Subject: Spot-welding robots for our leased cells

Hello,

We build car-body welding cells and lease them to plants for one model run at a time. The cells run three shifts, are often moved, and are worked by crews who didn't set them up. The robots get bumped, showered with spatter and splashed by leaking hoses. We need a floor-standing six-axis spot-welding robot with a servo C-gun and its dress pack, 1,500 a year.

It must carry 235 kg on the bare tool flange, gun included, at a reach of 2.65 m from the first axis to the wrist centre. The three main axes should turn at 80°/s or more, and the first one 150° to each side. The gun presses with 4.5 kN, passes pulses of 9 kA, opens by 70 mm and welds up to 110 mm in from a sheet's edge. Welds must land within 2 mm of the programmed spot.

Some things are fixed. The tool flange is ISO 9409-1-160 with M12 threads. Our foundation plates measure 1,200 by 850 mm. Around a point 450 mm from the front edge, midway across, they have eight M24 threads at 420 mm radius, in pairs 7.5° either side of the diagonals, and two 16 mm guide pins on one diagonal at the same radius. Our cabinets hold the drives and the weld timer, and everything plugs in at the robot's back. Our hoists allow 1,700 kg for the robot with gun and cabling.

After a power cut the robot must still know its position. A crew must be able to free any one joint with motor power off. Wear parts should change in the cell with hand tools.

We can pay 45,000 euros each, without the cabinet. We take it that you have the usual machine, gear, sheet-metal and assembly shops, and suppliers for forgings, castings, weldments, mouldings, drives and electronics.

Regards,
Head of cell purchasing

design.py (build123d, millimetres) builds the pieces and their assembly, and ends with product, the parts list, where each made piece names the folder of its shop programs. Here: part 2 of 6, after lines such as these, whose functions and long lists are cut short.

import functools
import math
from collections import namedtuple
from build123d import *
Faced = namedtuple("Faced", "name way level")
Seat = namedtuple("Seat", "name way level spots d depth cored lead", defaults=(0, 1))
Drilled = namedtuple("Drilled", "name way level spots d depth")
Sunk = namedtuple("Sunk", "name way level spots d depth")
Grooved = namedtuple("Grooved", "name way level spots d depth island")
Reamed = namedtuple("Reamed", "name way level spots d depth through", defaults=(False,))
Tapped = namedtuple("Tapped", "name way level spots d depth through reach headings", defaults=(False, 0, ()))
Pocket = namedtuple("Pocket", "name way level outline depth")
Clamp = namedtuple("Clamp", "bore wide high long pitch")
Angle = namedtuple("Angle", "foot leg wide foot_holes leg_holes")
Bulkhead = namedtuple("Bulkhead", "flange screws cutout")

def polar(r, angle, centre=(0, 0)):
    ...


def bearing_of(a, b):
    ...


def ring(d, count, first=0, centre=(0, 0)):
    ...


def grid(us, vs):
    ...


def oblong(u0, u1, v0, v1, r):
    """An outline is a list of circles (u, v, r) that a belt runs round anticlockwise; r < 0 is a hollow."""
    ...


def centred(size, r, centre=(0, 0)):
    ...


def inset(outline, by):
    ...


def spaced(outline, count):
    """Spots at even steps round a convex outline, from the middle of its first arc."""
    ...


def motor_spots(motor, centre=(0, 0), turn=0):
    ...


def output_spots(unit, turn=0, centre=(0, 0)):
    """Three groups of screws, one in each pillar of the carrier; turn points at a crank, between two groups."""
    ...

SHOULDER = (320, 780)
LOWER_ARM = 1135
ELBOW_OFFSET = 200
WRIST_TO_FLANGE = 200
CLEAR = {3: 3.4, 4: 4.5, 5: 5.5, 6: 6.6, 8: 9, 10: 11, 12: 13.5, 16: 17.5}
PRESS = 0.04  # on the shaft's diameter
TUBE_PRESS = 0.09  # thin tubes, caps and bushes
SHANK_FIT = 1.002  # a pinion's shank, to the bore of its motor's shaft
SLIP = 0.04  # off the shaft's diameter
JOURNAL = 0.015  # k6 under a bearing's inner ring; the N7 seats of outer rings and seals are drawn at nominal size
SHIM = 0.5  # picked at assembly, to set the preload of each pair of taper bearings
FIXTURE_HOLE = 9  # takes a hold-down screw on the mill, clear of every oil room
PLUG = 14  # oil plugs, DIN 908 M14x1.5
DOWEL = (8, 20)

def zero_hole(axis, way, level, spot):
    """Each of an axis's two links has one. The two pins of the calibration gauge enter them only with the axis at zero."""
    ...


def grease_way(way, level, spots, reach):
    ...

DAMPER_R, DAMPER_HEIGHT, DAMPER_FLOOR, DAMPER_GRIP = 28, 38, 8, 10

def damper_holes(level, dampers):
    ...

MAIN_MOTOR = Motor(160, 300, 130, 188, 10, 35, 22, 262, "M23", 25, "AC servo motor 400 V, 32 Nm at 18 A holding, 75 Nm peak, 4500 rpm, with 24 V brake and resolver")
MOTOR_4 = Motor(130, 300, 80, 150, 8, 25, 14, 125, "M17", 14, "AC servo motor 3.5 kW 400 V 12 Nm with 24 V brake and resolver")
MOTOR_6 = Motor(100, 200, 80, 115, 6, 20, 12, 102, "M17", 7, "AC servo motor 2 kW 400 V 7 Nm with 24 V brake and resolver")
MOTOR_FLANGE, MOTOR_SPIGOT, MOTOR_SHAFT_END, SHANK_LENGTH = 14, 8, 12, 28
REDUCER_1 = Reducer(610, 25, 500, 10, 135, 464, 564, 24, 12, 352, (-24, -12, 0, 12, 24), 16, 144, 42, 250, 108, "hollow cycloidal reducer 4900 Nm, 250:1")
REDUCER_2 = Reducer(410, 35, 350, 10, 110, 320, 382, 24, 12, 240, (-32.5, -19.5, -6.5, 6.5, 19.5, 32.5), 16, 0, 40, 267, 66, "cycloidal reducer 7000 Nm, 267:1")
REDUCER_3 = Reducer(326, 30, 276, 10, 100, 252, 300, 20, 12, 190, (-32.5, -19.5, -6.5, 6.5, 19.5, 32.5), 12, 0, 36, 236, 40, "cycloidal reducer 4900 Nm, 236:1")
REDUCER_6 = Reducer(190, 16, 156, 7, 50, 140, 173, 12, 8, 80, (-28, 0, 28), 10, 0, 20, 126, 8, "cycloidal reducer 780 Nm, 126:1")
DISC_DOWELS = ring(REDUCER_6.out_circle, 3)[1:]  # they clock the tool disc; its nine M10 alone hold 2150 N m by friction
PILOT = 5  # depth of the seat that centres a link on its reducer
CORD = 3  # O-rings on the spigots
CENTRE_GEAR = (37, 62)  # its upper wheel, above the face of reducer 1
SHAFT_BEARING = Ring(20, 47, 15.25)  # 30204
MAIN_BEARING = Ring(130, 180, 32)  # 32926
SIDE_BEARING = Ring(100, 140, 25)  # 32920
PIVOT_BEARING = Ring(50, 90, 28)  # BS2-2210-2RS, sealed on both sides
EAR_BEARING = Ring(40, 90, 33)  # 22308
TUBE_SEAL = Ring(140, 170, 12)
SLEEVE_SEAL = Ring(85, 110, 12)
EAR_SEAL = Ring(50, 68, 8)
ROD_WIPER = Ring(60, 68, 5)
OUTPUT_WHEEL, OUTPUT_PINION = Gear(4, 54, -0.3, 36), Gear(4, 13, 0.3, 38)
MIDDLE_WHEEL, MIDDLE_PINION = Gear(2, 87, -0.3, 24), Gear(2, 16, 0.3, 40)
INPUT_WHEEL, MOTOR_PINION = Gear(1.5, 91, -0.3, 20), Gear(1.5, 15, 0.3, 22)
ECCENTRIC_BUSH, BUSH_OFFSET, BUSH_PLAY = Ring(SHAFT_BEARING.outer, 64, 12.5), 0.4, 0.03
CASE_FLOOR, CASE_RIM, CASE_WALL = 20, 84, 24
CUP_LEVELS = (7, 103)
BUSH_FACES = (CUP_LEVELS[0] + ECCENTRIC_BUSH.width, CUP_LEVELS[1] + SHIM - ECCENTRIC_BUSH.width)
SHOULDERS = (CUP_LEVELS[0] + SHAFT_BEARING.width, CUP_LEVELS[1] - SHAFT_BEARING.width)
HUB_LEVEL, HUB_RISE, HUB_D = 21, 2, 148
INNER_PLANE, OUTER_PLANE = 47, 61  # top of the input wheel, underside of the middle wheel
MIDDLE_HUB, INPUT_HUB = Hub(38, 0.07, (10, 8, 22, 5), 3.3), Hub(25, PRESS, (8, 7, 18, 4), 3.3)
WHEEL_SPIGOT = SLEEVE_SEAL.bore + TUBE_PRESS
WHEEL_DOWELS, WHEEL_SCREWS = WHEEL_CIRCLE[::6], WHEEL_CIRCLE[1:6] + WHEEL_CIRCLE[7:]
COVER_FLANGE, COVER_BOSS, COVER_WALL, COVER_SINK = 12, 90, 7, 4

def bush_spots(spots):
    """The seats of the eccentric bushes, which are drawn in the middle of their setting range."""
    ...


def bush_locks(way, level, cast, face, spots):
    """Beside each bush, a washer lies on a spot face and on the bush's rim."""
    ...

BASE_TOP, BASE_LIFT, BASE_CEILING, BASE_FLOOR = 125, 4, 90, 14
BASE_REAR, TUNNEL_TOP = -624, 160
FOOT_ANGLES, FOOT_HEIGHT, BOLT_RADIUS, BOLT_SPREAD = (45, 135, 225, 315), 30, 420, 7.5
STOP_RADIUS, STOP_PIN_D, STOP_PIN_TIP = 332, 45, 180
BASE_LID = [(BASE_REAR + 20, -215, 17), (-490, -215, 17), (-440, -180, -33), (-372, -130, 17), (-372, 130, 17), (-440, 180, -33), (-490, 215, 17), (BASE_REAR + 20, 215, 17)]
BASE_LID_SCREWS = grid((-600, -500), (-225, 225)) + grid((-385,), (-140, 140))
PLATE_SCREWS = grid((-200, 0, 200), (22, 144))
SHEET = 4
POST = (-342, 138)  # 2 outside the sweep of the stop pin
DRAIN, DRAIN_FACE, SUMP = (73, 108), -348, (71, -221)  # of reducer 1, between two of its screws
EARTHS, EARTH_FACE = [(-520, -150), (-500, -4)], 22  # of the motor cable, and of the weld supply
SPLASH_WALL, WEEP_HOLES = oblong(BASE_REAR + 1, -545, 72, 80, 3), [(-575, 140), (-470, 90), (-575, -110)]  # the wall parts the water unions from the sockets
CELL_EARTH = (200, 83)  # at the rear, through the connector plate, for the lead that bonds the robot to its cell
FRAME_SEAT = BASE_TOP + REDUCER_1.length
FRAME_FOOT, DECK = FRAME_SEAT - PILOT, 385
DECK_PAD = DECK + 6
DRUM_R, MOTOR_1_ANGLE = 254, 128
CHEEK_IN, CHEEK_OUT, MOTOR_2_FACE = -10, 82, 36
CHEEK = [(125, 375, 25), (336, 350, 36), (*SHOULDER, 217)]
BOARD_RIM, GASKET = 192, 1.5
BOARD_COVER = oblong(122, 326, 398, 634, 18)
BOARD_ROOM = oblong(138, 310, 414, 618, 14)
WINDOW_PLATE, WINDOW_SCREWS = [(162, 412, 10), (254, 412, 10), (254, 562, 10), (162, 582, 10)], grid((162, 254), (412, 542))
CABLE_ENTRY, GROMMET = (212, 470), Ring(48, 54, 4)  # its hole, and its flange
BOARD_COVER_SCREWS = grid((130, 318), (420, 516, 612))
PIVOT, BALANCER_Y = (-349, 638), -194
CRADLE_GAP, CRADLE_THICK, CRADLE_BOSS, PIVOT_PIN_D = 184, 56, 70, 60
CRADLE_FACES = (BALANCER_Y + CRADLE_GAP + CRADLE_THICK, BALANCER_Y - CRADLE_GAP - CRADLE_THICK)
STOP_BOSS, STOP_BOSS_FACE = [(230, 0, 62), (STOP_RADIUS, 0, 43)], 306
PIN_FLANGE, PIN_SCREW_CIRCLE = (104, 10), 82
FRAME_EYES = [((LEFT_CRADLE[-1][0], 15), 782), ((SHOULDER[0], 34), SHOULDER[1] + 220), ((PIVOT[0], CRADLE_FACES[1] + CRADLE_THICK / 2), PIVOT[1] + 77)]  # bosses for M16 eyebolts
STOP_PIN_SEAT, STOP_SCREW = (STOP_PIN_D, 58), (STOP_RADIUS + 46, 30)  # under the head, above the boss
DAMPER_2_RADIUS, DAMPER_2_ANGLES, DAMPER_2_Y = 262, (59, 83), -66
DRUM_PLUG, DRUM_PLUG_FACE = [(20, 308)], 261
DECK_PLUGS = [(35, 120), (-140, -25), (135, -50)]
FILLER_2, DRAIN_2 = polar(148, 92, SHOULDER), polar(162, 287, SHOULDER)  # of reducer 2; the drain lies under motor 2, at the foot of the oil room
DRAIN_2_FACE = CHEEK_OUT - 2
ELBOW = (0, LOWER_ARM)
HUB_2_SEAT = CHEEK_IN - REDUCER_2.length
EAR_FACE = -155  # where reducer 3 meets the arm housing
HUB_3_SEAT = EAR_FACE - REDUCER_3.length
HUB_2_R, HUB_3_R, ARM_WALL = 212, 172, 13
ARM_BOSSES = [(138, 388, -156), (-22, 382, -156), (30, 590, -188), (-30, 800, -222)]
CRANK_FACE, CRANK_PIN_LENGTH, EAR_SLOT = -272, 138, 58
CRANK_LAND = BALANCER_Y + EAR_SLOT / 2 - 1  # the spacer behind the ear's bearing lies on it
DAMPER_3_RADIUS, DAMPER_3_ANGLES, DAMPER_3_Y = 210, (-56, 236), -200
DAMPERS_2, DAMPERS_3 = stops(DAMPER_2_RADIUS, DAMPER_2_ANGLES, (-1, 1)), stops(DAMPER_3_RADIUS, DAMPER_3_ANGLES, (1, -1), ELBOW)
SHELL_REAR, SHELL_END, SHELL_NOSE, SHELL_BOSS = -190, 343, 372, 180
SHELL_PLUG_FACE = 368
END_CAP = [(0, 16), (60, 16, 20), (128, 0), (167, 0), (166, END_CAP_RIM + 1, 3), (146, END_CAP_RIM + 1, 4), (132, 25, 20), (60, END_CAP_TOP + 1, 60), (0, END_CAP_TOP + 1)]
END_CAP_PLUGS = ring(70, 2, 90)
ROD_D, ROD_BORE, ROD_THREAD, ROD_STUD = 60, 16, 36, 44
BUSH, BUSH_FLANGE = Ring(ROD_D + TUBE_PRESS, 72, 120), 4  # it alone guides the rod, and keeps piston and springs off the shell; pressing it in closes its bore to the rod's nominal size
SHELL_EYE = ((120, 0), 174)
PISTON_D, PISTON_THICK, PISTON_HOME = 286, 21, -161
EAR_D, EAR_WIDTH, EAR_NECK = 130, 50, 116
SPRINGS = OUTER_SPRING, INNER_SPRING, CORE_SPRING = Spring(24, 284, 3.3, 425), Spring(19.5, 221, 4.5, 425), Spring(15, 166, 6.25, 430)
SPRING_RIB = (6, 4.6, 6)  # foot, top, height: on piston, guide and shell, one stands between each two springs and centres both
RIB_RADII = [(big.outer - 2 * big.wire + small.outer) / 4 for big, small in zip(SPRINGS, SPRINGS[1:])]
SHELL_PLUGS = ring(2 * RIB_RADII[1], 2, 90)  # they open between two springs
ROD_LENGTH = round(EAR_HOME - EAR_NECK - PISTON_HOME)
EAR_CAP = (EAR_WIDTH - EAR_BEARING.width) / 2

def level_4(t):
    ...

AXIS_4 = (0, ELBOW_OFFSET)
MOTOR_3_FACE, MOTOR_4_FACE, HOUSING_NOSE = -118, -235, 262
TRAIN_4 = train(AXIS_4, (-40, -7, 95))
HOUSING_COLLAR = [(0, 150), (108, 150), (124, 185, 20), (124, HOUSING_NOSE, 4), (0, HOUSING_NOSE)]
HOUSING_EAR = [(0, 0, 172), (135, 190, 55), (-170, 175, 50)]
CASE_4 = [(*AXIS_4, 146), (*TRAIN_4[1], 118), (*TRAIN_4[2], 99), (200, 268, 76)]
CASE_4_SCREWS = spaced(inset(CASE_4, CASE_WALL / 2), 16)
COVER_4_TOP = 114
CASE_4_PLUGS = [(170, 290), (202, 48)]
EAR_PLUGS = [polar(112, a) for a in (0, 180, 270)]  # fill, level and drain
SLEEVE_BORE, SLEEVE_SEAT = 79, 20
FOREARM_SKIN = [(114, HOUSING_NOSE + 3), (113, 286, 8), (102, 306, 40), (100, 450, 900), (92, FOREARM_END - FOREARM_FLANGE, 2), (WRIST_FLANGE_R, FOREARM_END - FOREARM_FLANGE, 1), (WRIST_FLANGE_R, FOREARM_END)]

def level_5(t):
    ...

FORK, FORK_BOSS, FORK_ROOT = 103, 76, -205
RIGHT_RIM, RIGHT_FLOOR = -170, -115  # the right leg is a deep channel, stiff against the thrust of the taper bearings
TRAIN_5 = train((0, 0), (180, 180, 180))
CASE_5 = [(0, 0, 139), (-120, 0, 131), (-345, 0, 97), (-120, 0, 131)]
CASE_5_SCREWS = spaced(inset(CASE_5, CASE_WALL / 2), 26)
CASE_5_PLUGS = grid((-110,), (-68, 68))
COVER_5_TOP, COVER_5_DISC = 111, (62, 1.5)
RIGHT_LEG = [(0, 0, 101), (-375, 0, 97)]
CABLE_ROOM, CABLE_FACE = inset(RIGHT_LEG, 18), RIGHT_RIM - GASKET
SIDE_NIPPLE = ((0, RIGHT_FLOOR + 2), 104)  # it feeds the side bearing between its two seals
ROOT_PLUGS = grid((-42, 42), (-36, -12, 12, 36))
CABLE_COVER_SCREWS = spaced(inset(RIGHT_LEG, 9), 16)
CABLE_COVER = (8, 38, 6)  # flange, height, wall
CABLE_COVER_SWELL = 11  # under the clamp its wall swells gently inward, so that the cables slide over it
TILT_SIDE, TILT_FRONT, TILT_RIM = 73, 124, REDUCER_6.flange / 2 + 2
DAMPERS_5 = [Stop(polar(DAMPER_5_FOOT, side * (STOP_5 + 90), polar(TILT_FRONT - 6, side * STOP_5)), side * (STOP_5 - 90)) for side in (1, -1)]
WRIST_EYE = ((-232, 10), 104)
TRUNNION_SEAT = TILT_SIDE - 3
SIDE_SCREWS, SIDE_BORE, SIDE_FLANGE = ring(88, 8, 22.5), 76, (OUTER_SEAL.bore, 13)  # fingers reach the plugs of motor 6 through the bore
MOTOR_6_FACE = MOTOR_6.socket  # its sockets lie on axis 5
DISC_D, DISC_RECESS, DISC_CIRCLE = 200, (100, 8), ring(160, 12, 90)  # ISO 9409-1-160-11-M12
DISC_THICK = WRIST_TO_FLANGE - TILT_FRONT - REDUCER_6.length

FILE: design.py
DISC_FLOOR, DISC_GRIP = DISC_THICK - DISC_RECESS[1], 7
DISC_CUTS = [
    Tapped("tool screws", "+Z", DISC_THICK, DISC_CIRCLE[1:], 12, 21),
    Reamed("pin hole", "+Z", DISC_THICK, DISC_CIRCLE[:1], 12, 15),
    Reamed("reducer dowels", "+Z", DISC_FLOOR, DISC_DOWELS, DOWEL[0], DISC_FLOOR, True),
    Drilled("reducer screws", "+Z", DISC_FLOOR, output_spots(REDUCER_6), CLEAR[10], DISC_FLOOR),
    Sunk("screw heads", "+Z", DISC_FLOOR, output_spots(REDUCER_6), 17, DISC_FLOOR - DISC_GRIP),
]
DISC_JIG = [zero_hole(6, "-Y", -DISC_D / 2, (0, 8))]
CARRIER_DOWELS = Reamed("dowels", "+Z", REDUCER_6.length, DISC_DOWELS, DOWEL[0], 11, True)
SPOOL_LENGTH, SPOOL_FLANGE, SPOOL_WAIST, SPOOL_BORE, SPOOL_SPIGOT = 150, 18, 136, 88, 6
GUN_CLOCK, GUN_DOWEL_ANGLE = 120, 105
SPOOL_CUTS = [
    Tapped("gun screws", "+Z", SPOOL_LENGTH, DISC_CIRCLE[::2], 12, SPOOL_FLANGE, True),
    Drilled("driver holes", "+Z", SPOOL_LENGTH, DISC_CIRCLE[1::2], 20, SPOOL_FLANGE),
    Reamed("gun dowel", "+Z", SPOOL_LENGTH, ring(160, 1, GUN_DOWEL_ANGLE - GUN_CLOCK), DOWEL[0], 12),
    Drilled("flange screws", "-Z", 0, DISC_CIRCLE[1::2], CLEAR[12], SPOOL_FLANGE),
    Reamed("pin hole", "-Z", 0, DISC_CIRCLE[:1], 12, SPOOL_FLANGE, True),
]

# ---- Cable clamps (DIN 3015) and their places: size, link, way, level, spot, direction of the bore
SMALL_CLAMP, HARNESS_CLAMP, DRESS_CLAMP = Clamp(20, 48, 36, 30, 33), Clamp(30, 57, 42, 30, 40), Clamp(52, 86, 66, 30, 66)  # groups 3, 4 and 6
PEDESTAL = 540  # it and the riser stand high, so that each bundle has over a metre in which to take the twist of axis 1
MAST_FACE = CRADLE_FACES[0] - 6
BRACKET_SHEET = 10
HUB_BRACKET = Angle(280, 200, 80, grid((228, 262), (-22, 22)), grid((175,), (-HARNESS_CLAMP.pitch / 2, HARNESS_CLAMP.pitch / 2)))
HUB_BRACKET_AT, HUB_BRACKET_TURN = (272, -412), 122
ELBOW_PAD, ELBOW_PAD_FACE, ELBOW_SCREWS = oblong(-22, 22, -144, -82, 10), -192, grid((0,), (-128, -98))  # under the ear of the arm housing
GUN_BACK = WRIST_TO_FLANGE + SPOOL_LENGTH
CLAMPS = {
    "base harness": (HARNESS_CLAMP, "base", "+Z", BASE_FLOOR + 4, (-405, -44), 0),
    "deck": (HARNESS_CLAMP, "frame", "+Z", PEDESTAL, (92, -112), -40),
    "hub": (HARNESS_CLAMP, "hub bracket", "+X", BRACKET_SHEET, (0, HUB_BRACKET.leg_holes[0][0]), 90),
    "arm inside low": (HARNESS_CLAMP, "lower arm", "+Y", -312, (38, 462), 90),
    "arm inside high": (HARNESS_CLAMP, "lower arm", "+Y", -332, (12, 712), 90),
    "housing under": (HARNESS_CLAMP, "arm housing", "+X", MOTOR_4_FACE - 0.5, (62, 46), 0),
    "housing rear": (SMALL_CLAMP, "housing cover", "-X", MOTOR_4_FACE - COVER_4_TOP, (150, 215), 90),
    "forearm": (SMALL_CLAMP, "forearm", "-Y", 64, (515, 0), 0),
    "base dress": (DRESS_CLAMP, "base", "+Z", BASE_FLOOR + 4, (-405, 36), 0),
    "riser": (DRESS_CLAMP, "riser plate", "+Y", CHEEK_IN + 4, (0, 785), 90),
    "mast": (DRESS_CLAMP, "mast", "+Y", MAST_FACE + BRACKET_SHEET, (-372, 835), 102),
    "arm low": (DRESS_CLAMP, "lower arm", "-Y", -346, (58, 450), 90),
    "arm high": (DRESS_CLAMP, "lower arm", "+X", 171, (-309, 1005), 0),  # on the front, so that the loop stays ahead of the gear case of axis 4 as the arm swings over backward
    "elbow": (DRESS_CLAMP, "elbow bracket", "+Z", ELBOW_PAD_FACE, (70, 85), 22),
    "housing top": (DRESS_CLAMP, "arm housing", "+Z", 332, (205, 0), -143),
    "housing side": (DRESS_CLAMP, "arm housing", "-Y", -128, (-70, 292), 180),
    "fork": (DRESS_CLAMP, "cable cover", "-Y", CABLE_FACE - CABLE_COVER[1], (-170, 0), 18),
    "gun": (DRESS_CLAMP, "gun bracket", "-X", GUN_BACK, (-56, 134), -20),
}


def clamp_spots(name):
    clamp, _, _, _, spot, turn = CLAMPS[name]
    return ring(clamp.pitch, 2, turn + 90, spot)


def clamp_holes(link, depth=12, through=False):
    return [Tapped(name + " clamp", row[2], row[3], clamp_spots(name), 6, depth, through) for name, row in CLAMPS.items() if row[1] == link]


# ---- Sheet metal
PLATE = oblong(-215, 215, 12, TUNNEL_TOP - 4, 6)  # its sockets
SIZE_24B, SIZE_10B = Bulkhead((140, 43), (130, 32), (112, 35)), Bulkhead((93, 43), (83, 32), (65, 35))  # heavy-duty housings to EN 175301-801, for six and three modules
HEAVY_INLETS = {"Power inlet": ((-108, 62), SIZE_24B), "Weld inlet": ((18, 62), SIZE_10B)}
ROUND_INLETS = {"signal": ((-108, 114), 16), "thermal switch": ((-28, 114), 16), "gun power": ((8, 114), 20), "gun signal": ((44, 114), 16)}
WATER_INLETS, FITTING = grid((110, 150), (58, 98)), (14, 10, 22, 30)  # thread, its length, body, its length
UNION = (20, 14, 36)  # bulkhead union: thread, its length, and how far its inner hose end stands behind the plate's face
RISER_PLATE, RISER_SCREWS = [(100, 532, 12), (138, 532, 12), (138, 608, 12), (34, 790, 12), (-34, 790, 12), (-34, 768, 12)], grid((128,), (540, 600))
MAST, MAST_SCREWS = [(-350, 712, 10), (-320, 712, 10), (-320, 856, 10), (-338, 856, 10), (-408, 836, 10), (-402, 814, 10)], grid((-335,), (718, 748))
ELBOW_BRACKET = [(-12, -134, 10), (12, -134, 10), (94, 44, 12), (62, 126, 12), (44, 118, 12), (-12, -92, 10)]
POST_SIZE = (24, 135)

# ---- Boards behind the cover under motor 2
BOARD_GAP = 15
SMB_AT, SMB_SIZE = (252, 545), (100, 130)
BRAKE_BOARD_AT, BRAKE_BOARD_SIZE = (168, 516), (48, 180)
BUTTONS = grid((156,), range(451, 582, 26))  # each switches the 0.6 A of one brake
BUTTON, BUTTON_TABS = (12, 18, 5), ring(5, 2)  # sealed panel button: barrel, depth behind the panel's face, length of its tabs
GUARD, GUARD_THICK, GUARD_SCREWS = oblong(143, 169, 418, 614, 5), 5, grid((156,), (425, 607))
BATTERY_AT, BATTERY = (254, 446), (56, 50, 18)
BATTERY_SCREWS, BATTERY_TAB = ring(72, 2, 0, BATTERY_AT), 4
SMB_HOLES = grid((-45, 45), (-60, 60))
BRAKE_BOARD_HOLES = grid((16,), (-84, 84)) + grid((-18,), (-52, 52))
STANDOFFS = [(at[0] + u, at[1] + v) for at, holes in ((SMB_AT, SMB_HOLES), (BRAKE_BOARD_AT, BRAKE_BOARD_HOLES)) for u, v in holes]

# ---- Spot-welding gun, from the wrist centre
# Weld current: front terminal, shunt, lug, moving electrode, work, fixed electrode, arm, holder, bus bar, lower terminal.
# The brass holder clamps the arm all round, and is insulated from the side plates. Water goes to each cap through a feed tube, and comes back round it.
GUN_FRONT = GUN_BACK + 30
GUN_BRACKET = (GUN_BACK, GUN_FRONT, -105, 190)
GUN_HALF, GUN_SIDE = 80, 100  # the side plates' pads inside, and their seats outside
# The side plates are cast as deep trays, whose skirts meet in the middle and close the gun's body.
SIDE_SKIN, SIDE_WALL, SIDE_SEAM, SIDE_BOSS, SIDE_DRAFT, SPOT_FACE = 99, 8, 1, 13, 3, 1.5
SIDE_PLATE = [(300, -93, 28), (398, -157, -35), (497, -248, 28), (664, -318, 28), (720, -262, 28), (750, -122, -30), (813, -62, 28), (812, 126, 28), (668, 290, 34), (440, 296, 40), (310, 165, 28)]
GUN_HOOD, HOOD_TOP = [(718, 175, 34), (811, 150, 34), (718, 246, 34)], 120  # over the actuator
GUN_SWELL, SWELL_TOP = [(414, -54, 28), (398, -157, -70), (508, -178, 28), (512, 60, 28), (478, 232, 34), (416, 178, 30)], 117  # over the transformer
GUN_EYE, GUN_VENT = (458, 176, 26), [(592, -66, 6), (604, 50, 7)]
SIDE_WINDOWS = {1: [(499, -142, 9), (480, 0, 21)], -1: oblong(446, 502, -74, 134, 14)}  # the right one
SIDE_NOTCHES = [(oblong(514, 700, -400, -196, 12), 82), (oblong(670, 880, -212, -47, 12), 82), (oblong(706, 826, 150, 360, 12), 58)]  # for the arm holder, the rod and the actuator's plugs
BRACKET_SCREWS, BRACKET_DOWELS = (grid(((GUN_BACK + GUN_FRONT) / 2,), levels) for levels in ((-85, 0, 90, 170), (-55, 130)))
ELECTRODE_X, TIP_OPEN, TIP_FIXED, GUN_RETRACT, WELD_FORCE = 780, -380, -437, 25, 4500
TRANSFORMER, TRANSFORMER_SCREWS = (395, 545, -90, 285), grid((416,), (-50, 252)) + grid((526,), (85, 262))
WELD_SOCKET, SWITCH_SOCKET, TERMINAL = (474, 82), (474, 12), (540, 571, -82, -62)  # the sockets face right
TRANSFORMER_INLETS, TRANSFORMER_OUTLETS = ring(26, 2, 270, GUN_EYE), grid((474,), (-22, -54))  # on the right
ARM_HOLDER, ARM_HOLDER_SCREWS = (540, 688, -325, -202), [(562, -285), (600, -305), (672, -268), (672, -235)]
INSULATION, BUSH_HOLE, BUSH_COLLAR, PORT_HOLE = 2, 14, 3, 25
HOLDER_HALF = GUN_HALF - INSULATION
ACTUATOR_MOUNT, MOUNT_SCREWS = (715, 828, -80, -55), grid((735, 806), (-67.5,))
ACTUATOR, ACTUATOR_SCREWS = (96, 208, 60, 36), ring(110, 4, 45, (ELECTRODE_X, 0))  # side, length, spigot, rod
ROD_END, CAP, LUG_SHEET = -125, (16, 20, 12, 9), 8  # ISO 5821 cap: diameter, length, seat, its depth
GUN_ARM = (40, 625, -485, 65, 804)  # tube, X of the shank, Z of the reach, bend radius, X of the end
ARM_BORE, ARM_TOP, ARM_FLAT, ARM_O_RING = 16, -260, 3, 18
ARM_CLAMP, ARM_CLAMP_HALF = (GUN_ARM[1] + 1, GUN_ARM[1] + 35, ARM_HOLDER[2], -276), 42  # it stays 1 off the holder, so that its screws squeeze the arm
WATER_BORE, FEED_TUBE, FERRULE, FEED_GAP = 8, (4, 5), 10, 4  # the gap is between the tube's end and the cap's floor
ELECTRODE_PORTS, ELECTRODE_PORT_FACE, ELECTRODE_FERRULE = grid((0,), (220, 185)), -16, 207  # from the tip; supply, return
HOLDER_FERRULE = -228
SHUNT_ROPES, SHUNT_PITCH, SHUNT_FOOT = 8, 15, -85
BUS_BAR, BUS_SHEET = Angle(110, 212, 70, grid((85,), (-18, 18)), grid((190,), (-18, 18))), 8
GUN_COVER, GUN_COVER_SIZE = [(652, -228, 66), (735, 48, 84)], (52, 3)
SLEEVE_D, SLEEVE_COLLAR = 8, 1  # the cover's screws clamp steel sleeves
GUN_COVER_PLAN, GUN_COVER_WELLS = [(0, 0, GUN_COVER[0][2]), (288, 0, GUN_COVER[1][2])], (55, 270)
GUN_COVER_DISH = (24, 16, 12)  # round each well: half its straight length, radius, depth
GUN_COVER_POSTS = [polar(d, bearing_of(*GUN_COVER), GUN_COVER[0]) for d in GUN_COVER_WELLS]
MANIFOLD, MANIFOLD_THICK, MANIFOLD_SCREWS = (582, 674, 196, 312), 56, grid((626, 658), (216, 276))
MANIFOLD_INLETS, MANIFOLD_OUTLETS = grid((117, 142), (288,)), grid((117, 142), (216,))
HOLDER_PORTS = grid((560,), (-249, -219))  # return, supply
SIDE_PADS = TRANSFORMER_SCREWS + MOUNT_SCREWS + BRACKET_SCREWS + BRACKET_DOWELS + ARM_HOLDER_SCREWS
SIDE_SEATS = {1: SIDE_PADS + GUN_COVER_POSTS + MANIFOLD_SCREWS, -1: SIDE_PADS + GUN_COVER_POSTS}
MANIFOLD_THREAD = 16


def side_plate_cuts(side):
    """side is 1 on the left, which carries the manifold, and -1 on the right."""
    (out, back), face, thick = ("+Y", "-Y")[::side], side * GUN_SIDE, GUN_SIDE - GUN_HALF
    left = [Tapped("manifold", out, face, MANIFOLD_SCREWS, 8, MANIFOLD_THREAD, True), Drilled("water ports", out, face, HOLDER_PORTS, PORT_HOLE, SIDE_WALL + 2)]
    return [
        Sunk("pads", back, side * (GUN_HALF - SPOT_FACE), SIDE_PADS, 2 * SIDE_BOSS, SPOT_FACE),
        Sunk("seats", out, side * (GUN_SIDE + SPOT_FACE), SIDE_SEATS[side], 2 * SIDE_BOSS, SPOT_FACE),
        Drilled("screw holes", out, face, TRANSFORMER_SCREWS + MOUNT_SCREWS + BRACKET_SCREWS, CLEAR[10], thick),
        Drilled("insulating bushes", out, face, ARM_HOLDER_SCREWS, BUSH_HOLE, thick),
        Reamed("bracket dowels", out, face, BRACKET_DOWELS, DOWEL[0], thick, True),
        Tapped("cover", out, face, GUN_COVER_POSTS, 6, GUN_SIDE - SIDE_SKIN + SIDE_WALL, True),
        *left * (side > 0),
    ]


# Gear covers, the left trunnion and the carrier of reducer 1 are bedded in flange sealant, which is not drawn
def cover_cuts(way, level, outline, screws, spots):
    back = {"+": "-", "-": "+"}[way[0]] + way[1]
    return [
        Faced("joint face", way, level(CASE_RIM)),
        Seat("countershaft seats", way, level(COVER_BOSS), bush_spots(spots), ECCENTRIC_BUSH.outer, CUP_LEVELS[1] + SHIM - COVER_BOSS, 30),
        *bush_locks(way, level, COVER_BOSS, BUSH_FACES[1], spots),
        Drilled("screw holes", way, level(CASE_RIM), screws, CLEAR[8], COVER_FLANGE),
        Reamed("dowel holes", way, level(CASE_RIM), spaced(inset(outline, CASE_WALL / 2), 2 * len(screws))[1::len(screws)], DOWEL[0], COVER_FLANGE, True),
        Sunk("screw heads", back, level(CASE_RIM + COVER_FLANGE), screws, 14, COVER_SINK),
    ]


HOUSING_COVER_CUTS = cover_cuts("+X", level_4, CASE_4, CASE_4_SCREWS, TRAIN_4) + [Seat("sleeve seal seat", "+X", level_4(COVER_BOSS), [AXIS_4], SLEEVE_SEAL.outer, 13, 100)]
WRIST_COVER_CUTS = cover_cuts("-Y", level_5, CASE_5, CASE_5_SCREWS, TRAIN_5)
CABLE_COVER_CUTS = [Faced("joint face", "+Y", CABLE_FACE), Drilled("screw holes", "+Y", CABLE_FACE, CABLE_COVER_SCREWS, CLEAR[6], CABLE_COVER[0])]

# ---- Holes that are drilled in jigs
COVER_5_PLUGS = [(-365, 28), (-365, -28)]
BASE_JIG = [
    Drilled("hold-down", "+Z", BASE_TOP - 9, ring(646, 6, 30), FIXTURE_HOLE, 32),
    Tapped("lid screws", "+Z", TUNNEL_TOP, BASE_LID_SCREWS, 6, 12),
    Tapped("plate screws", "-X", BASE_REAR, PLATE_SCREWS, 6, 18, True),
    Tapped("post", "+Z", TUNNEL_TOP, [POST], 12, 20),
    Tapped("oil drain", "-Y", DRAIN_FACE, [DRAIN], PLUG, 13, reach=SUMP[1] - 4 - DRAIN_FACE),
    Tapped("earths", "+Z", EARTH_FACE, EARTHS, 8, EARTH_FACE - BASE_LIFT, True),
    Tapped("cell earth", "-X", BASE_REAR, [CELL_EARTH], 8, 18, True),
    Drilled("weep holes", "+Z", BASE_FLOOR, WEEP_HOLES, 12, BASE_FLOOR - BASE_LIFT),
    Tapped("eyebolts", "+Z", FOOT_HEIGHT, [polar(385, a) for a in FOOT_ANGLES], 24, FOOT_HEIGHT, True),  # they lift the whole robot
    zero_hole(1, "-Y", -350, (0, 70)),
    *clamp_holes("base", BASE_FLOOR, True),
]
FRAME_JIG = [
    Drilled("hold-down", "+Z", DECK, [polar(272, 290)], FIXTURE_HOLE, 62),
    Tapped("hold-down, then plugs", "+Z", DECK, DECK_PLUGS, 10, 18, True),
    Drilled("hold-down", "-Y", CHEEK_IN + 4, [(378, 564), (170, 578), (210, 568), (248, 561)], FIXTURE_HOLE, 36),
    Drilled("hold-down", "+Y", MAST_FACE, [(-319, 731), (-351, 731)], FIXTURE_HOLE, 50),
    Drilled("stop pin screw", "+X", STOP_SCREW[0], [(0, STOP_BOSS_FACE + STOP_SCREW[1])], CLEAR[10], STOP_SCREW[0] - STOP_RADIUS - 20),
    Tapped("oil filler", "+Y", MOTOR_2_FACE - 4, [FILLER_2], PLUG, 22, True),
    Tapped("oil drain", "+Y", DRAIN_2_FACE, [DRAIN_2], PLUG, 13, reach=DRAIN_2_FACE - CHEEK_IN - 16),
    Tapped("oil plug", "+Z", DECK, [(-60, -130)], PLUG, 18, True),
    Tapped("level plug", "+Y", DRUM_PLUG_FACE, DRUM_PLUG, PLUG, 24, True),
    Tapped("riser plate", "-Y", CHEEK_IN + 4, RISER_SCREWS, 8, 16),
    Tapped("window plate", "-Y", CHEEK_IN + 4, WINDOW_SCREWS, 6, 12),
    Tapped("mast", "+Y", MAST_FACE, MAST_SCREWS, 8, 16),
    Tapped("hub bracket", "+Z", DECK, [polar(v, HUB_BRACKET_TURN + 90, polar(u, HUB_BRACKET_TURN, HUB_BRACKET_AT)) for u, v in HUB_BRACKET.foot_holes], 8, 12),
    *(Tapped("eyebolt", "+Z", top, [spot], 16, 27) for spot, top in FRAME_EYES),
    zero_hole(1, "-Y", -DRUM_R, (0, 272)),
    zero_hole(2, "+X", SHOULDER[0] + CHEEK[2][2], (30, SHOULDER[1])),
    *clamp_holes("frame"),
]
ARM_JIG = [
    Drilled("hold-down", "+Y", HUB_2_SEAT - 12, ring(110, 2), FIXTURE_HOLE, 16),
    Drilled("hold-down", "+Y", HUB_3_SEAT - 10, ring(80, 2, 0, ELBOW), FIXTURE_HOLE, 14),
    *[Tapped("equipment boss", "+Y", y, [(x, z)], 8, 9) for x, z, y in ARM_BOSSES],
    damper_holes(DAMPER_2_Y, DAMPERS_2),
    damper_holes(DAMPER_3_Y, DAMPERS_3),
    zero_hole(2, "+X", HUB_2_R, (HUB_2_SEAT - 16, 0)),
    zero_hole(3, "+X", HUB_3_R, (HUB_3_SEAT - 16, LOWER_ARM)),
    *clamp_holes("lower arm"),
]
END_CAP_JIG = [Tapped("hold-down, then plugs", "+Z", END_CAP[-1][1], END_CAP_PLUGS, 10, 21, True), Tapped("port for the unloading press", "-Z", END_CAP[0][1], [(0, 0)], 20, 20, True)]
SHELL_JIG = [
    Tapped("hold-down, then plugs", "+X", SHELL_PLUG_FACE, SHELL_PLUGS, 10, SHELL_PLUG_FACE - SHELL_END + SPRING_RIB[2], True),  # the rod and its guide are greased through them
    Tapped("eyebolt", "+Z", SHELL_EYE[1], SHELL_EYE[:1], 12, 20),
    grease_way("+Z", 74, ring(2 * SHELL_BOSS - PIVOT_BEARING.width, 2, 90), 30),
]
EAR_JIG = [grease_way("+Z", EAR_D / 2, [(0, 0)], 21)]
HOUSING_JIG = [
    Tapped("hold-down, then oil plugs", "-X", MOTOR_4_FACE - CASE_FLOOR, CASE_4_PLUGS, 10, CASE_FLOOR, True),
    Tapped("hold-down, then oil plugs", "-Y", EAR_FACE + 18, EAR_PLUGS, 10, 16, True),
    Tapped("motor 3 screws", "+Y", MOTOR_3_FACE, motor_spots(MAIN_MOTOR), 10, 15),
    Tapped("equipment pad", "+Z", 340, grid((-105, 95), (-28, 28)), 10, 14),
    grease_way("-Y", -HOUSING_COLLAR[2][0], [(HOUSING_NOSE - 19, ELBOW_OFFSET)], 20),  # of the front bearing
    zero_hole(3, "+X", HOUSING_EAR[0][2] + 1, (EAR_FACE + 40, 0)),
    zero_hole(4, "-Z", ELBOW_OFFSET - HOUSING_COLLAR[2][0], (HOUSING_NOSE - 19, 0)),
    Tapped("elbow bracket", "-Z", ELBOW_PAD_FACE, ELBOW_SCREWS, 8, 14),
    *clamp_holes("arm housing"),
]
WRIST_JIG = [
    Tapped("hold-down, then oil plugs", "+Y", FORK + CASE_FLOOR, CASE_5_PLUGS, 10, CASE_FLOOR, True),
    Tapped("hold-down, then plugs", "-Y", RIGHT_FLOOR, CASE_5_PLUGS, 10, 13, True),
    Tapped("hold-down, then plugs", "+X", FORK_ROOT, ROOT_PLUGS, 10, 14, True),
    grease_way("+Z", SIDE_NIPPLE[1], SIDE_NIPPLE[:1], 37),
    damper_holes(0, DAMPERS_5),
    Tapped("eyebolt", "+Z", WRIST_EYE[1], WRIST_EYE[:1], 12, 24, True),
    zero_hole(5, "+Z", 103, (0, FORK_BOSS + 10)),
]
TILT_JIG = [
    *(Drilled("hold-down", way, level, [(84, -30), (84, 30)], FIXTURE_HOLE, 17) for way, level in (("+Y", 71), ("-Y", -71))),
    Drilled("hold-down", "+X", TILT_FRONT + 3, ring(REDUCER_6.circle, 2), FIXTURE_HOLE, 22),
    Tapped("motor 6 screws", "-X", MOTOR_6_FACE, motor_spots(MOTOR_6), 6, 8),
    zero_hole(5, "+Z", 76, (0, TILT_SIDE - 10)),
    zero_hole(6, "-Z", -TILT_RIM, (TILT_FRONT - 7, 0)),
]
HOUSING_COVER_JIG = clamp_holes("housing cover")
WRIST_COVER_JIG = [Tapped("oil plugs", "+Y", level_5(COVER_5_TOP), COVER_5_PLUGS, PLUG, 12, True)]
CABLE_COVER_JIG = clamp_holes("cable cover", CABLE_COVER_SWELL, True)
FOREARM_JIG = [zero_hole(4, "-Z", -FOREARM_SKIN[0][0], (HOUSING_NOSE + 12, 0)), *clamp_holes("forearm")]


# ---- Profiles of turned pieces: (radius, height), with a corner radius or, negative, a chamfer
def tube(inside, outside, start, end, lead=0):
    edge = (-lead,) if lead else ()
    return [(inside / 2, start, *edge), (outside / 2, start, *edge), (outside / 2, end, *edge), (inside / 2, end, *edge)]


def grooved(r, start, end):
    """A spigot with the groove of its O-ring, and a lead-in at its end."""
    middle, half = (start + end) / 2 - math.copysign(0.4, end - start), math.copysign(0.66 * CORD, end - start)
    return [(r, start), (r, middle - half), (r - 0.8 * CORD, middle - half), (r - 0.8 * CORD, middle + half), (r, middle + half), (r, end, -0.6)]


def collared(inside, outside, length, collar, thick):
    """A sleeve that hangs from its collar, which lies on z = 0."""
    return [(inside / 2, -length), (outside / 2, -length, -0.4), (outside / 2, 0), (collar / 2, 0), (collar / 2, thick), (inside / 2, thick)]


def flanged_pin(steps):
    return [(0, -PIN_FLANGE[1]), (PIN_FLANGE[0] / 2, -PIN_FLANGE[1], -1), (PIN_FLANGE[0] / 2, 0), *steps, (0, steps[-1][1])]


def journals(hub):
    """A countershaft between its two bearings."""
    r, seat = (SHAFT_BEARING.bore + JOURNAL) / 2, (hub.bore + hub.press) / 2
    return [(0, SHOULDERS[0] - 13), (r, SHOULDERS[0] - 13, -0.8), (r, SHOULDERS[0]), (seat, SHOULDERS[0], -0.5), (seat, SHOULDERS[1], -0.5), (r, SHOULDERS[1]), (r, SHOULDERS[1] + 13, -0.8), (0, SHOULDERS[1] + 13)]


TUBE_FOOT = BASE_TOP - 28
CABLE_TUBE = tube(128, TUBE_SEAL.bore + TUBE_PRESS, 0, DECK + 6 - TUBE_FOOT, 1.5)
STOP_PIN = [(0, STOP_PIN_TIP - STOP_BOSS_FACE), (STOP_PIN_D / 2 - SLIP, STOP_PIN_TIP - STOP_BOSS_FACE, -3), (STOP_PIN_D / 2 - SLIP, STOP_PIN_SEAT[1], -1), (0, STOP_PIN_SEAT[1])]
STOP_PIN_CUTS = [Tapped("retaining screw", "+X", STOP_PIN_SEAT[0] / 2, [(0, STOP_SCREW[1])], 10, STOP_PIN_SEAT[0], True)]
DAMPER_SLEEVE = collared(8.5, 12, DAMPER_FLOOR, 18, DAMPER_GRIP - DAMPER_FLOOR)  # the screw clamps this, not the rubber
POST_CUTS = [Drilled("tommy hole", "+X", POST_SIZE[0] / 2, [(0, 70)], 8, POST_SIZE[0])]
CALIBRATION_POST = [(0, -16), (6, -16, -1), (6, -4), (4.8, -4), (4.8, 0), (POST_SIZE[0] / 2, 0), (POST_SIZE[0] / 2, POST_SIZE[1], -3), (0, POST_SIZE[1])]
PIN_JOURNAL = (PIVOT_BEARING.bore + JOURNAL) / 2
PIN_SHOULDER = CRADLE_THICK + CRADLE_GAP - SHELL_BOSS
PIVOT_PIN = flanged_pin([((PIVOT_PIN_D - SLIP) / 2, 0), ((PIVOT_PIN_D - SLIP) / 2, PIN_SHOULDER, -1), (PIN_JOURNAL, PIN_SHOULDER), (PIN_JOURNAL, PIN_SHOULDER + PIVOT_BEARING.width, -1)])
EAR_JOURNAL, EAR_RING = (EAR_BEARING.bore + JOURNAL) / 2, [BALANCER_Y - CRANK_FACE + side * EAR_BEARING.width / 2 for side in (-1, 1)]
CRANK_PIN = flanged_pin([((EAR_SEAL.bore - SLIP) / 2, 0), ((EAR_SEAL.bore - SLIP) / 2, EAR_RING[0], -1), (EAR_JOURNAL, EAR_RING[0]), (EAR_JOURNAL, EAR_RING[1]),
                         ((EAR_BEARING.bore - SLIP) / 2, EAR_RING[1]), ((EAR_BEARING.bore - SLIP) / 2, CRANK_PIN_LENGTH, -2)])  # tight only in the bearing
EAR_SPACER = tube(EAR_BEARING.bore + SLIP, EAR_SEAL.bore - SLIP, 0, CRANK_LAND - CRANK_FACE - EAR_RING[1], 0.5)
PIN_CUTS = [Drilled("screw holes", "-Z", -PIN_FLANGE[1], ring(PIN_SCREW_CIRCLE, 4, 45), CLEAR[8], PIN_FLANGE[1]), Tapped("puller thread", "-Z", -PIN_FLANGE[1], [(0, 0)], 12, 20)]
NUT = (55, 18)  # ISO 8675 M36x2, which locks the piston
ROD_TAIL = -PISTON_THICK - NUT[1] - 3
PISTON_ROD = [(ROD_BORE / 2, ROD_TAIL), (ROD_THREAD / 2, ROD_TAIL, -1.5), (ROD_THREAD / 2, -4), (16.5, -4), (16.5, 0), (ROD_D / 2 - SLIP, 0, -1), (ROD_D / 2 - SLIP, ROD_LENGTH, -1.5), (16.5, ROD_LENGTH), (16.5, ROD_LENGTH + 4),
              (ROD_THREAD / 2, ROD_LENGTH + 4), (ROD_THREAD / 2, ROD_LENGTH + ROD_STUD, -1.5), (ROD_BORE / 2, ROD_LENGTH + ROD_STUD)]
PISTON_HUB = CORE_SPRING.outer - 2 * CORE_SPRING.wire - 10
PISTON = [(0, -PISTON_THICK), (PISTON_D / 2, -PISTON_THICK, -1), (PISTON_D / 2, -SPRING_RIB[2], -0.5), (RIB_RADII[0] + SPRING_RIB[0] / 2, -SPRING_RIB[2]), (RIB_RADII[0] + SPRING_RIB[0] / 2, 0, -1), (0, 0)]
PISTON_SEATS = [Grooved("spring seat", "+Z", 0, [(0, 0)], 2 * r - SPRING_RIB[0], SPRING_RIB[2], island) for r, island in zip(RIB_RADII, (2 * RIB_RADII[1] + SPRING_RIB[0], PISTON_HUB))]
PISTON_VENTS = [Drilled("hold-down, then vents", "+Z", 0, ring(96, 4, 45), FIXTURE_HOLE, PISTON_THICK)]
PISTON_CUTS = [Tapped("rod thread", "+Z", 0, [(0, 0)], ROD_THREAD, PISTON_THICK, True)]

WIPER_FLOOR = BUSH_FLANGE - ROD_WIPER.width
ROD_BUSH = [(BUSH.bore / 2, -BUSH.width, -1), ((BUSH.outer + TUBE_PRESS) / 2, -BUSH.width, -1), ((BUSH.outer + TUBE_PRESS) / 2, 0), (42, 0), (42, BUSH_FLANGE),
            (ROD_WIPER.outer / 2, BUSH_FLANGE, -0.5), (ROD_WIPER.outer / 2, WIPER_FLOOR), (BUSH.bore / 2, WIPER_FLOOR)]
EAR_CAP_PROFILE = [(EAR_SEAL.outer / 2, EAR_CAP, -0.5), *grooved((EAR_BEARING.outer + TUBE_PRESS) / 2, EAR_CAP, 0), (EAR_SEAL.outer / 2, 0)]
SLEEVE = tube(SLEEVE_BORE, WHEEL_SPIGOT, HUB_LEVEL - SLEEVE_SEAT, COVER_4_TOP - 4, 1)
LEFT_TOP, RIGHT_TOP = FORK + HUB_LEVEL - TRUNNION_SEAT, SHIM - RIGHT_FLOOR - TRUNNION_SEAT
LEFT_TRUNNION = [(0, LEFT_TOP - 4), (36, LEFT_TOP - 4), (36, 0, -1), ((MAIN_BEARING.bore + JOURNAL) / 2, 0, -1), ((MAIN_BEARING.bore + JOURNAL) / 2, LEFT_TOP, -1), (WHEEL_SPIGOT / 2, LEFT_TOP), (WHEEL_SPIGOT / 2, LEFT_TOP + 10, -1), (0, LEFT_TOP + 10)]
LEFT_TRUNNION_CUTS = [Drilled("screw holes", "+Z", LEFT_TOP, WHEEL_SCREWS, CLEAR[10], LEFT_TOP), Reamed("dowel holes", "+Z", LEFT_TOP, WHEEL_DOWELS, DOWEL[0], LEFT_TOP, True)]
RIGHT_TRUNNION = [(SIDE_BORE / 2, 0, -1), ((SIDE_BEARING.bore + JOURNAL) / 2, 0, -1), ((SIDE_BEARING.bore + JOURNAL) / 2, RIGHT_TOP), (SIDE_FLANGE[0] / 2, RIGHT_TOP, -1.5), (SIDE_FLANGE[0] / 2, RIGHT_TOP + SIDE_FLANGE[1], -1), (SIDE_BORE / 2, RIGHT_TOP + SIDE_FLANGE[1], -1)]
RIGHT_TRUNNION_CUTS = [Drilled("screw holes", "+Z", RIGHT_TOP + SIDE_FLANGE[1], SIDE_SCREWS, CLEAR[6], RIGHT_TOP + SIDE_FLANGE[1])]
TOOL_DISC = [(0, 0), (REDUCER_6.carrier / 2, 0), (REDUCER_6.carrier / 2, -PILOT, -1), (DISC_D / 2, -PILOT, -2), (DISC_D / 2, DISC_THICK, -1), (DISC_RECESS[0] / 2, DISC_THICK, -1), (DISC_RECESS[0] / 2, DISC_THICK - DISC_RECESS[1]), (0, DISC_THICK - DISC_RECESS[1])]
SPOOL_PILOT = (DISC_RECESS[0] - SLIP) / 2
SPOOL = [(SPOOL_BORE / 2, -SPOOL_SPIGOT, -1), (SPOOL_PILOT, -SPOOL_SPIGOT, -1), (SPOOL_PILOT, 0), (DISC_D / 2, 0, -1), (DISC_D / 2, SPOOL_FLANGE), (SPOOL_WAIST / 2, SPOOL_FLANGE), (SPOOL_WAIST / 2, SPOOL_LENGTH - SPOOL_FLANGE),
         (DISC_D / 2, SPOOL_LENGTH - SPOOL_FLANGE), (DISC_D / 2, SPOOL_LENGTH, -1), (SPOOL_PILOT, SPOOL_LENGTH), (SPOOL_PILOT, SPOOL_LENGTH + SPOOL_SPIGOT, -1), (SPOOL_BORE / 2, SPOOL_LENGTH + SPOOL_SPIGOT, -1)]
CAP_SEAT, CAP_TAPER, CAP_SHOULDER = (CAP[2] + TUBE_PRESS) / 2, 0.05, CAP[1] + 2  # ISO 5821 taper of 1:10; the gap takes the cap puller
ELECTRODE_TOP = ROD_END - LUG_SHEET - TIP_OPEN
CAP_FLOOR = CAP[1] - CAP[3]
ELECTRODE_NOSE = [(WATER_BORE / 2, CAP_FLOOR + 1), *((CAP_SEAT + CAP_TAPER * (z - CAP[1]), z) for z in (CAP_FLOOR + 1, CAP_SHOULDER)), (CAP[0] / 2, CAP_SHOULDER)]
MOVING_ELECTRODE = [*ELECTRODE_NOSE, (9, 60), (17, 130), (20, 135), (20, ELECTRODE_TOP, -1), (9, ELECTRODE_TOP), (9, ELECTRODE_TOP + 4), (10, ELECTRODE_TOP + 4), (10, ELECTRODE_TOP + 30, -1.2), (WATER_BORE / 2, ELECTRODE_TOP + 30)]
MOVING_ELECTRODE_CUTS = [
    Sunk("port faces", "-Y", -20, ELECTRODE_PORTS, 25, 20 + ELECTRODE_PORT_FACE),
    Tapped("water ports", "-Y", ELECTRODE_PORT_FACE, ELECTRODE_PORTS, FITTING[0], 12.5),
    Sunk("spanner flats", "+Y", 20, ELECTRODE_PORTS, 25, 20 + ELECTRODE_PORT_FACE),
    Tapped("plug", "+Z", ELECTRODE_TOP + 30, [(0, 0)], 10, 13, reach=ELECTRODE_TOP + 28 - ELECTRODE_FERRULE),
]
ELECTRODE_FACE = GUN_ARM[2] + GUN_ARM[0] / 2 - ARM_FLAT
FIXED_SEAT = TIP_FIXED - ELECTRODE_FACE
FIXED_ELECTRODE = [*ELECTRODE_NOSE, (10, FIXED_SEAT - 4), (10, FIXED_SEAT), ((14 + PRESS) / 2, FIXED_SEAT), ((14 + PRESS) / 2, FIXED_SEAT + 9, -0.5), (WATER_BORE / 2, FIXED_SEAT + 9)]
COVER_SLEEVE = collared(6.2, SLEEVE_D, GUN_COVER_SIZE[1], 11.5, SLEEVE_COLLAR)
INSULATING_BUSH = collared(10.5, BUSH_HOLE - 0.2, GUN_SIDE - GUN_HALF - 0.5, 22, BUSH_COLLAR)
CAP_PROFILE = [(0, 0), (CAP[0] / 2, 0, 5), (CAP[0] / 2, CAP[1]), (CAP[2] / 2, CAP[1]), (CAP[2] / 2 - CAP_TAPER * CAP[3], CAP_FLOOR), (0, CAP_FLOOR)]
OUTPUT_SHAFT = (OUTPUT_PINION, (SHOULDERS[0], OUTER_PLANE), journals(MIDDLE_HUB), MIDDLE_HUB, OUTER_PLANE + MIDDLE_WHEEL.width / 2)  # teeth, their span, shaft, hub, level of its key
MIDDLE_SHAFT = (MIDDLE_PINION, (INNER_PLANE, SHOULDERS[1]), journals(INPUT_HUB), INPUT_HUB, INNER_PLANE - INPUT_WHEEL.width / 2)
ECCENTRIC_BLANK = tube(ECCENTRIC_BUSH.bore - 3, ECCENTRIC_BUSH.outer - BUSH_PLAY, 0, ECCENTRIC_BUSH.width, 0.5)
ECCENTRIC_CUTS = [
    Seat("cup seat", "+Z", ECCENTRIC_BUSH.width, [(BUSH_OFFSET, 0)], ECCENTRIC_BUSH.bore, ECCENTRIC_BUSH.width + 0.5, ECCENTRIC_BUSH.bore - 4, 0.5),
    Sunk("mark of the thick side", "+Z", ECCENTRIC_BUSH.width, [(-27.5, 0)], 2, 1),
    Tapped("peg and jacking holes", "+Z", ECCENTRIC_BUSH.width, ring(55.5, 2, 90), 4, ECCENTRIC_BUSH.width, True),
]
SHANK_R = MOTOR_4.shank * SHANK_FIT / 2
MOTOR_SHAFT = (MOTOR_PINION, (INNER_PLANE + 1 - MOTOR_PINION.width, INNER_PLANE + 1), [(0, MOTOR_SHAFT_END - SHANK_LENGTH), (SHANK_R, MOTOR_SHAFT_END - SHANK_LENGTH, -0.8), (SHANK_R, MOTOR_SHAFT_END), (9.5, MOTOR_SHAFT_END), (9.5, INNER_PLANE + 1), (0, INNER_PLANE + 1)])
INPUT_REACH = {REDUCER_1: DECK_PAD - FRAME_SEAT - CENTRE_GEAR[0], REDUCER_2: MOTOR_2_FACE - CHEEK_IN + 14, REDUCER_3: MOTOR_3_FACE - EAR_FACE + 13, REDUCER_6: TILT_FRONT - MOTOR_6_FACE + 6}

# ---- Flat and bent pieces, and blocks
Flat = namedtuple("Flat", "outline thick holes windows cuts", defaults=((), ()))
INLET_SCREWS = [corner[:2] for spot, size in HEAVY_INLETS.values() for corner in centred(size.screws, 0, spot)]
INLET_WINDOWS = [centred(size.cutout, 4, spot) for spot, size in HEAVY_INLETS.values()]


def tapped_through(name, spots, d, thick):
    return Tapped(name, "+Z", thick, spots, d, thick, True)


def both_sides(name, spots, d, depth, half=GUN_HALF):
    return [Tapped(name, way, level, spots, d, depth) for way, level in (("+Y", half), ("-Y", -half))]


LID_FLAT = Flat(BASE_LID, SHEET, [(BASE_LID_SCREWS, CLEAR[6])])
CONNECTOR_FLAT = Flat(PLATE, SHEET, [(PLATE_SCREWS, CLEAR[6]), (WATER_INLETS, UNION[0] + 0.4), ([CELL_EARTH], CLEAR[8]), *(([spot], d + 0.4) for spot, d in ROUND_INLETS.values())], INLET_WINDOWS, [tapped_through("inlets", INLET_SCREWS, 4, SHEET)])
BOARD_COVER_FLAT = Flat(BOARD_COVER, SHEET, [(BOARD_COVER_SCREWS, CLEAR[6]), (BUTTONS, BUTTON[0] + 0.2)], (), [tapped_through("standoffs", STANDOFFS, 3, SHEET), tapped_through("battery and guard", BATTERY_SCREWS + GUARD_SCREWS, 4, SHEET)])
GASKET_FLAT = Flat(BOARD_COVER, GASKET, [(BOARD_COVER_SCREWS, CLEAR[6])], [BOARD_ROOM])
WRIST_GASKET_FLAT = Flat(RIGHT_LEG, GASKET, [(CABLE_COVER_SCREWS, CLEAR[6])], [CABLE_ROOM])
WINDOW_FLAT = Flat(WINDOW_PLATE, SHEET, [(WINDOW_SCREWS, CLEAR[6]), ([CABLE_ENTRY], GROMMET.bore)])
GUARD_FLAT = Flat(GUARD, GUARD_THICK, [(GUARD_SCREWS, CLEAR[4]), (BUTTONS, 20)])
RISER_FLAT = Flat(RISER_PLATE, BRACKET_SHEET, [(RISER_SCREWS, CLEAR[8])], (), [tapped_through("clamp", clamp_spots("riser"), 6, BRACKET_SHEET)])
MAST_FLAT = Flat(MAST, BRACKET_SHEET, [(MAST_SCREWS, CLEAR[8])], (), [tapped_through("clamp", clamp_spots("mast"), 6, BRACKET_SHEET)])
ELBOW_FLAT = Flat(ELBOW_BRACKET, BRACKET_SHEET, [(ELBOW_SCREWS, CLEAR[8])], (), [tapped_through("clamp", clamp_spots("elbow"), 6, BRACKET_SHEET)])
GUN_SCREWS = ring(160, 6, 90)
GUN_BRACKET_BLOCK = (GUN_BRACKET, -GUN_HALF, GUN_HALF, [
    Seat("flange seat", "-X", GUN_BACK, [(0, 0)], *DISC_RECESS),
    Reamed("flange dowel", "-X", GUN_BACK, ring(160, 1, GUN_DOWEL_ANGLE), DOWEL[0], 12),
    Drilled("flange screws", "-X", GUN_BACK, GUN_SCREWS, CLEAR[12], GUN_FRONT - GUN_BACK),
    *clamp_holes("gun bracket"),
    *both_sides("side plates", BRACKET_SCREWS, 10, 23),
    *(Reamed("side plate dowels", way, level, BRACKET_DOWELS, DOWEL[0], 12) for way, level in (("+Y", GUN_HALF), ("-Y", -GUN_HALF)))])
LUG_FLAT = Flat([(0, 0, 24), (SHUNT_FOOT, 55, 10), (SHUNT_FOOT, -55, 10)], LUG_SHEET, [([(0, 0)], 20.5)])
INSULATING_FLAT = Flat(oblong(*ARM_HOLDER, 3), INSULATION, [(ARM_HOLDER_SCREWS, CLEAR[10]), (HOLDER_PORTS, PORT_HOLE)])
SMB_FLAT = Flat(oblong(*(s * size / 2 for size in SMB_SIZE for s in (-1, 1)), 2), 1.6, [(SMB_HOLES, 3.2)])
TAB_HOLES = [(x - BRAKE_BOARD_AT[0] + u, z - BRAKE_BOARD_AT[1] + v) for x, z in BUTTONS for u, v in BUTTON_TABS]
BRAKE_FLAT = Flat(oblong(*(s * size / 2 for size in BRAKE_BOARD_SIZE for s in (-1, 1)), 2), 1.6, [(BRAKE_BOARD_HOLES, 3.2), (TAB_HOLES, 2.3)])
HUB_ANGLE = (HUB_BRACKET, BRACKET_SHEET, CLEAR[8], clamp_holes("hub bracket", BRACKET_SHEET, True))
BUS_ANGLE = (BUS_BAR, BUS_SHEET, CLEAR[10], [Drilled("leg", "+X", BUS_SHEET, [(v, u) for u, v in BUS_BAR.leg_holes], CLEAR[10], BUS_SHEET)])
BUS_FOOT_SCREWS = [(ARM_HOLDER[0] - u, v) for u, v in BUS_BAR.foot_holes]
BUS_LEG_SCREWS = [(v, TRANSFORMER[2] - u) for u, v in BUS_BAR.leg_holes]
ARM_SCREWS, WATER_WAYS = grid((-30, 30), (-313, -288)), [(0, z) for _, z in HOLDER_PORTS]
ARM_AXIS = [(GUN_ARM[1], 0)]
ARM_HOLDER_BLOCK = (ARM_HOLDER, -HOLDER_HALF, HOLDER_HALF, [
    Seat("arm seat", "-Z", ARM_HOLDER[2], ARM_AXIS, GUN_ARM[0], ARM_TOP - ARM_HOLDER[2]),
    Sunk("O-ring seat", "-Z", ARM_TOP, ARM_AXIS, ARM_O_RING + 2 * CORD, 0.8 * CORD),
    Sunk("return way", "-Z", ARM_TOP, ARM_AXIS, 14, HOLDER_PORTS[0][1] + 3 - ARM_TOP),
    Drilled("ferrule seat", "-Z", ARM_TOP, ARM_AXIS, WATER_BORE, HOLDER_PORTS[1][1] - 2 - ARM_TOP),
    Pocket("room for the clamp", "-Z", ARM_HOLDER[2], oblong(GUN_ARM[1], ARM_HOLDER[1] + 24, -ARM_CLAMP_HALF - 12, ARM_CLAMP_HALF + 12, 11), ARM_CLAMP[3] + 1 - ARM_HOLDER[2]),
    Tapped("clamp screws", "+X", GUN_ARM[1], ARM_SCREWS, 10, 23),
    Tapped("water ways", "+X", ARM_HOLDER[1], WATER_WAYS, PLUG, 13, reach=ARM_HOLDER[1] + 6 - HOLDER_PORTS[0][0]),
    Tapped("bus bar", "-X", ARM_HOLDER[0], BUS_LEG_SCREWS, 10, 20),
    Tapped("water ports", "+Y", HOLDER_HALF, HOLDER_PORTS, FITTING[0], 13),
    Drilled("cross ways", "+Y", HOLDER_HALF, HOLDER_PORTS, 8.5, HOLDER_HALF),
    *both_sides("side plates", ARM_HOLDER_SCREWS, 10, 21, HOLDER_HALF)])
ARM_CLAMP_BLOCK = (ARM_CLAMP, -ARM_CLAMP_HALF, ARM_CLAMP_HALF, [
    Seat("arm seat", "-Z", ARM_CLAMP[2], ARM_AXIS, GUN_ARM[0], ARM_CLAMP[3] + 0.5 - ARM_CLAMP[2], 2),
    Drilled("screw holes", "+X", ARM_CLAMP[1], ARM_SCREWS, CLEAR[10], ARM_CLAMP[1] - ARM_CLAMP[0])])
MOUNT_BLOCK = (ACTUATOR_MOUNT, -GUN_HALF, GUN_HALF, [
    Seat("actuator seat", "+Z", ACTUATOR_MOUNT[3], [(ELECTRODE_X, 0)], ACTUATOR[2], 26),
    Drilled("actuator screws", "+Z", ACTUATOR_MOUNT[3], ACTUATOR_SCREWS, CLEAR[8], 25),
    *both_sides("side plates", MOUNT_SCREWS, 10, 23)])
MANIFOLD_FACE = GUN_SIDE + MANIFOLD_THICK
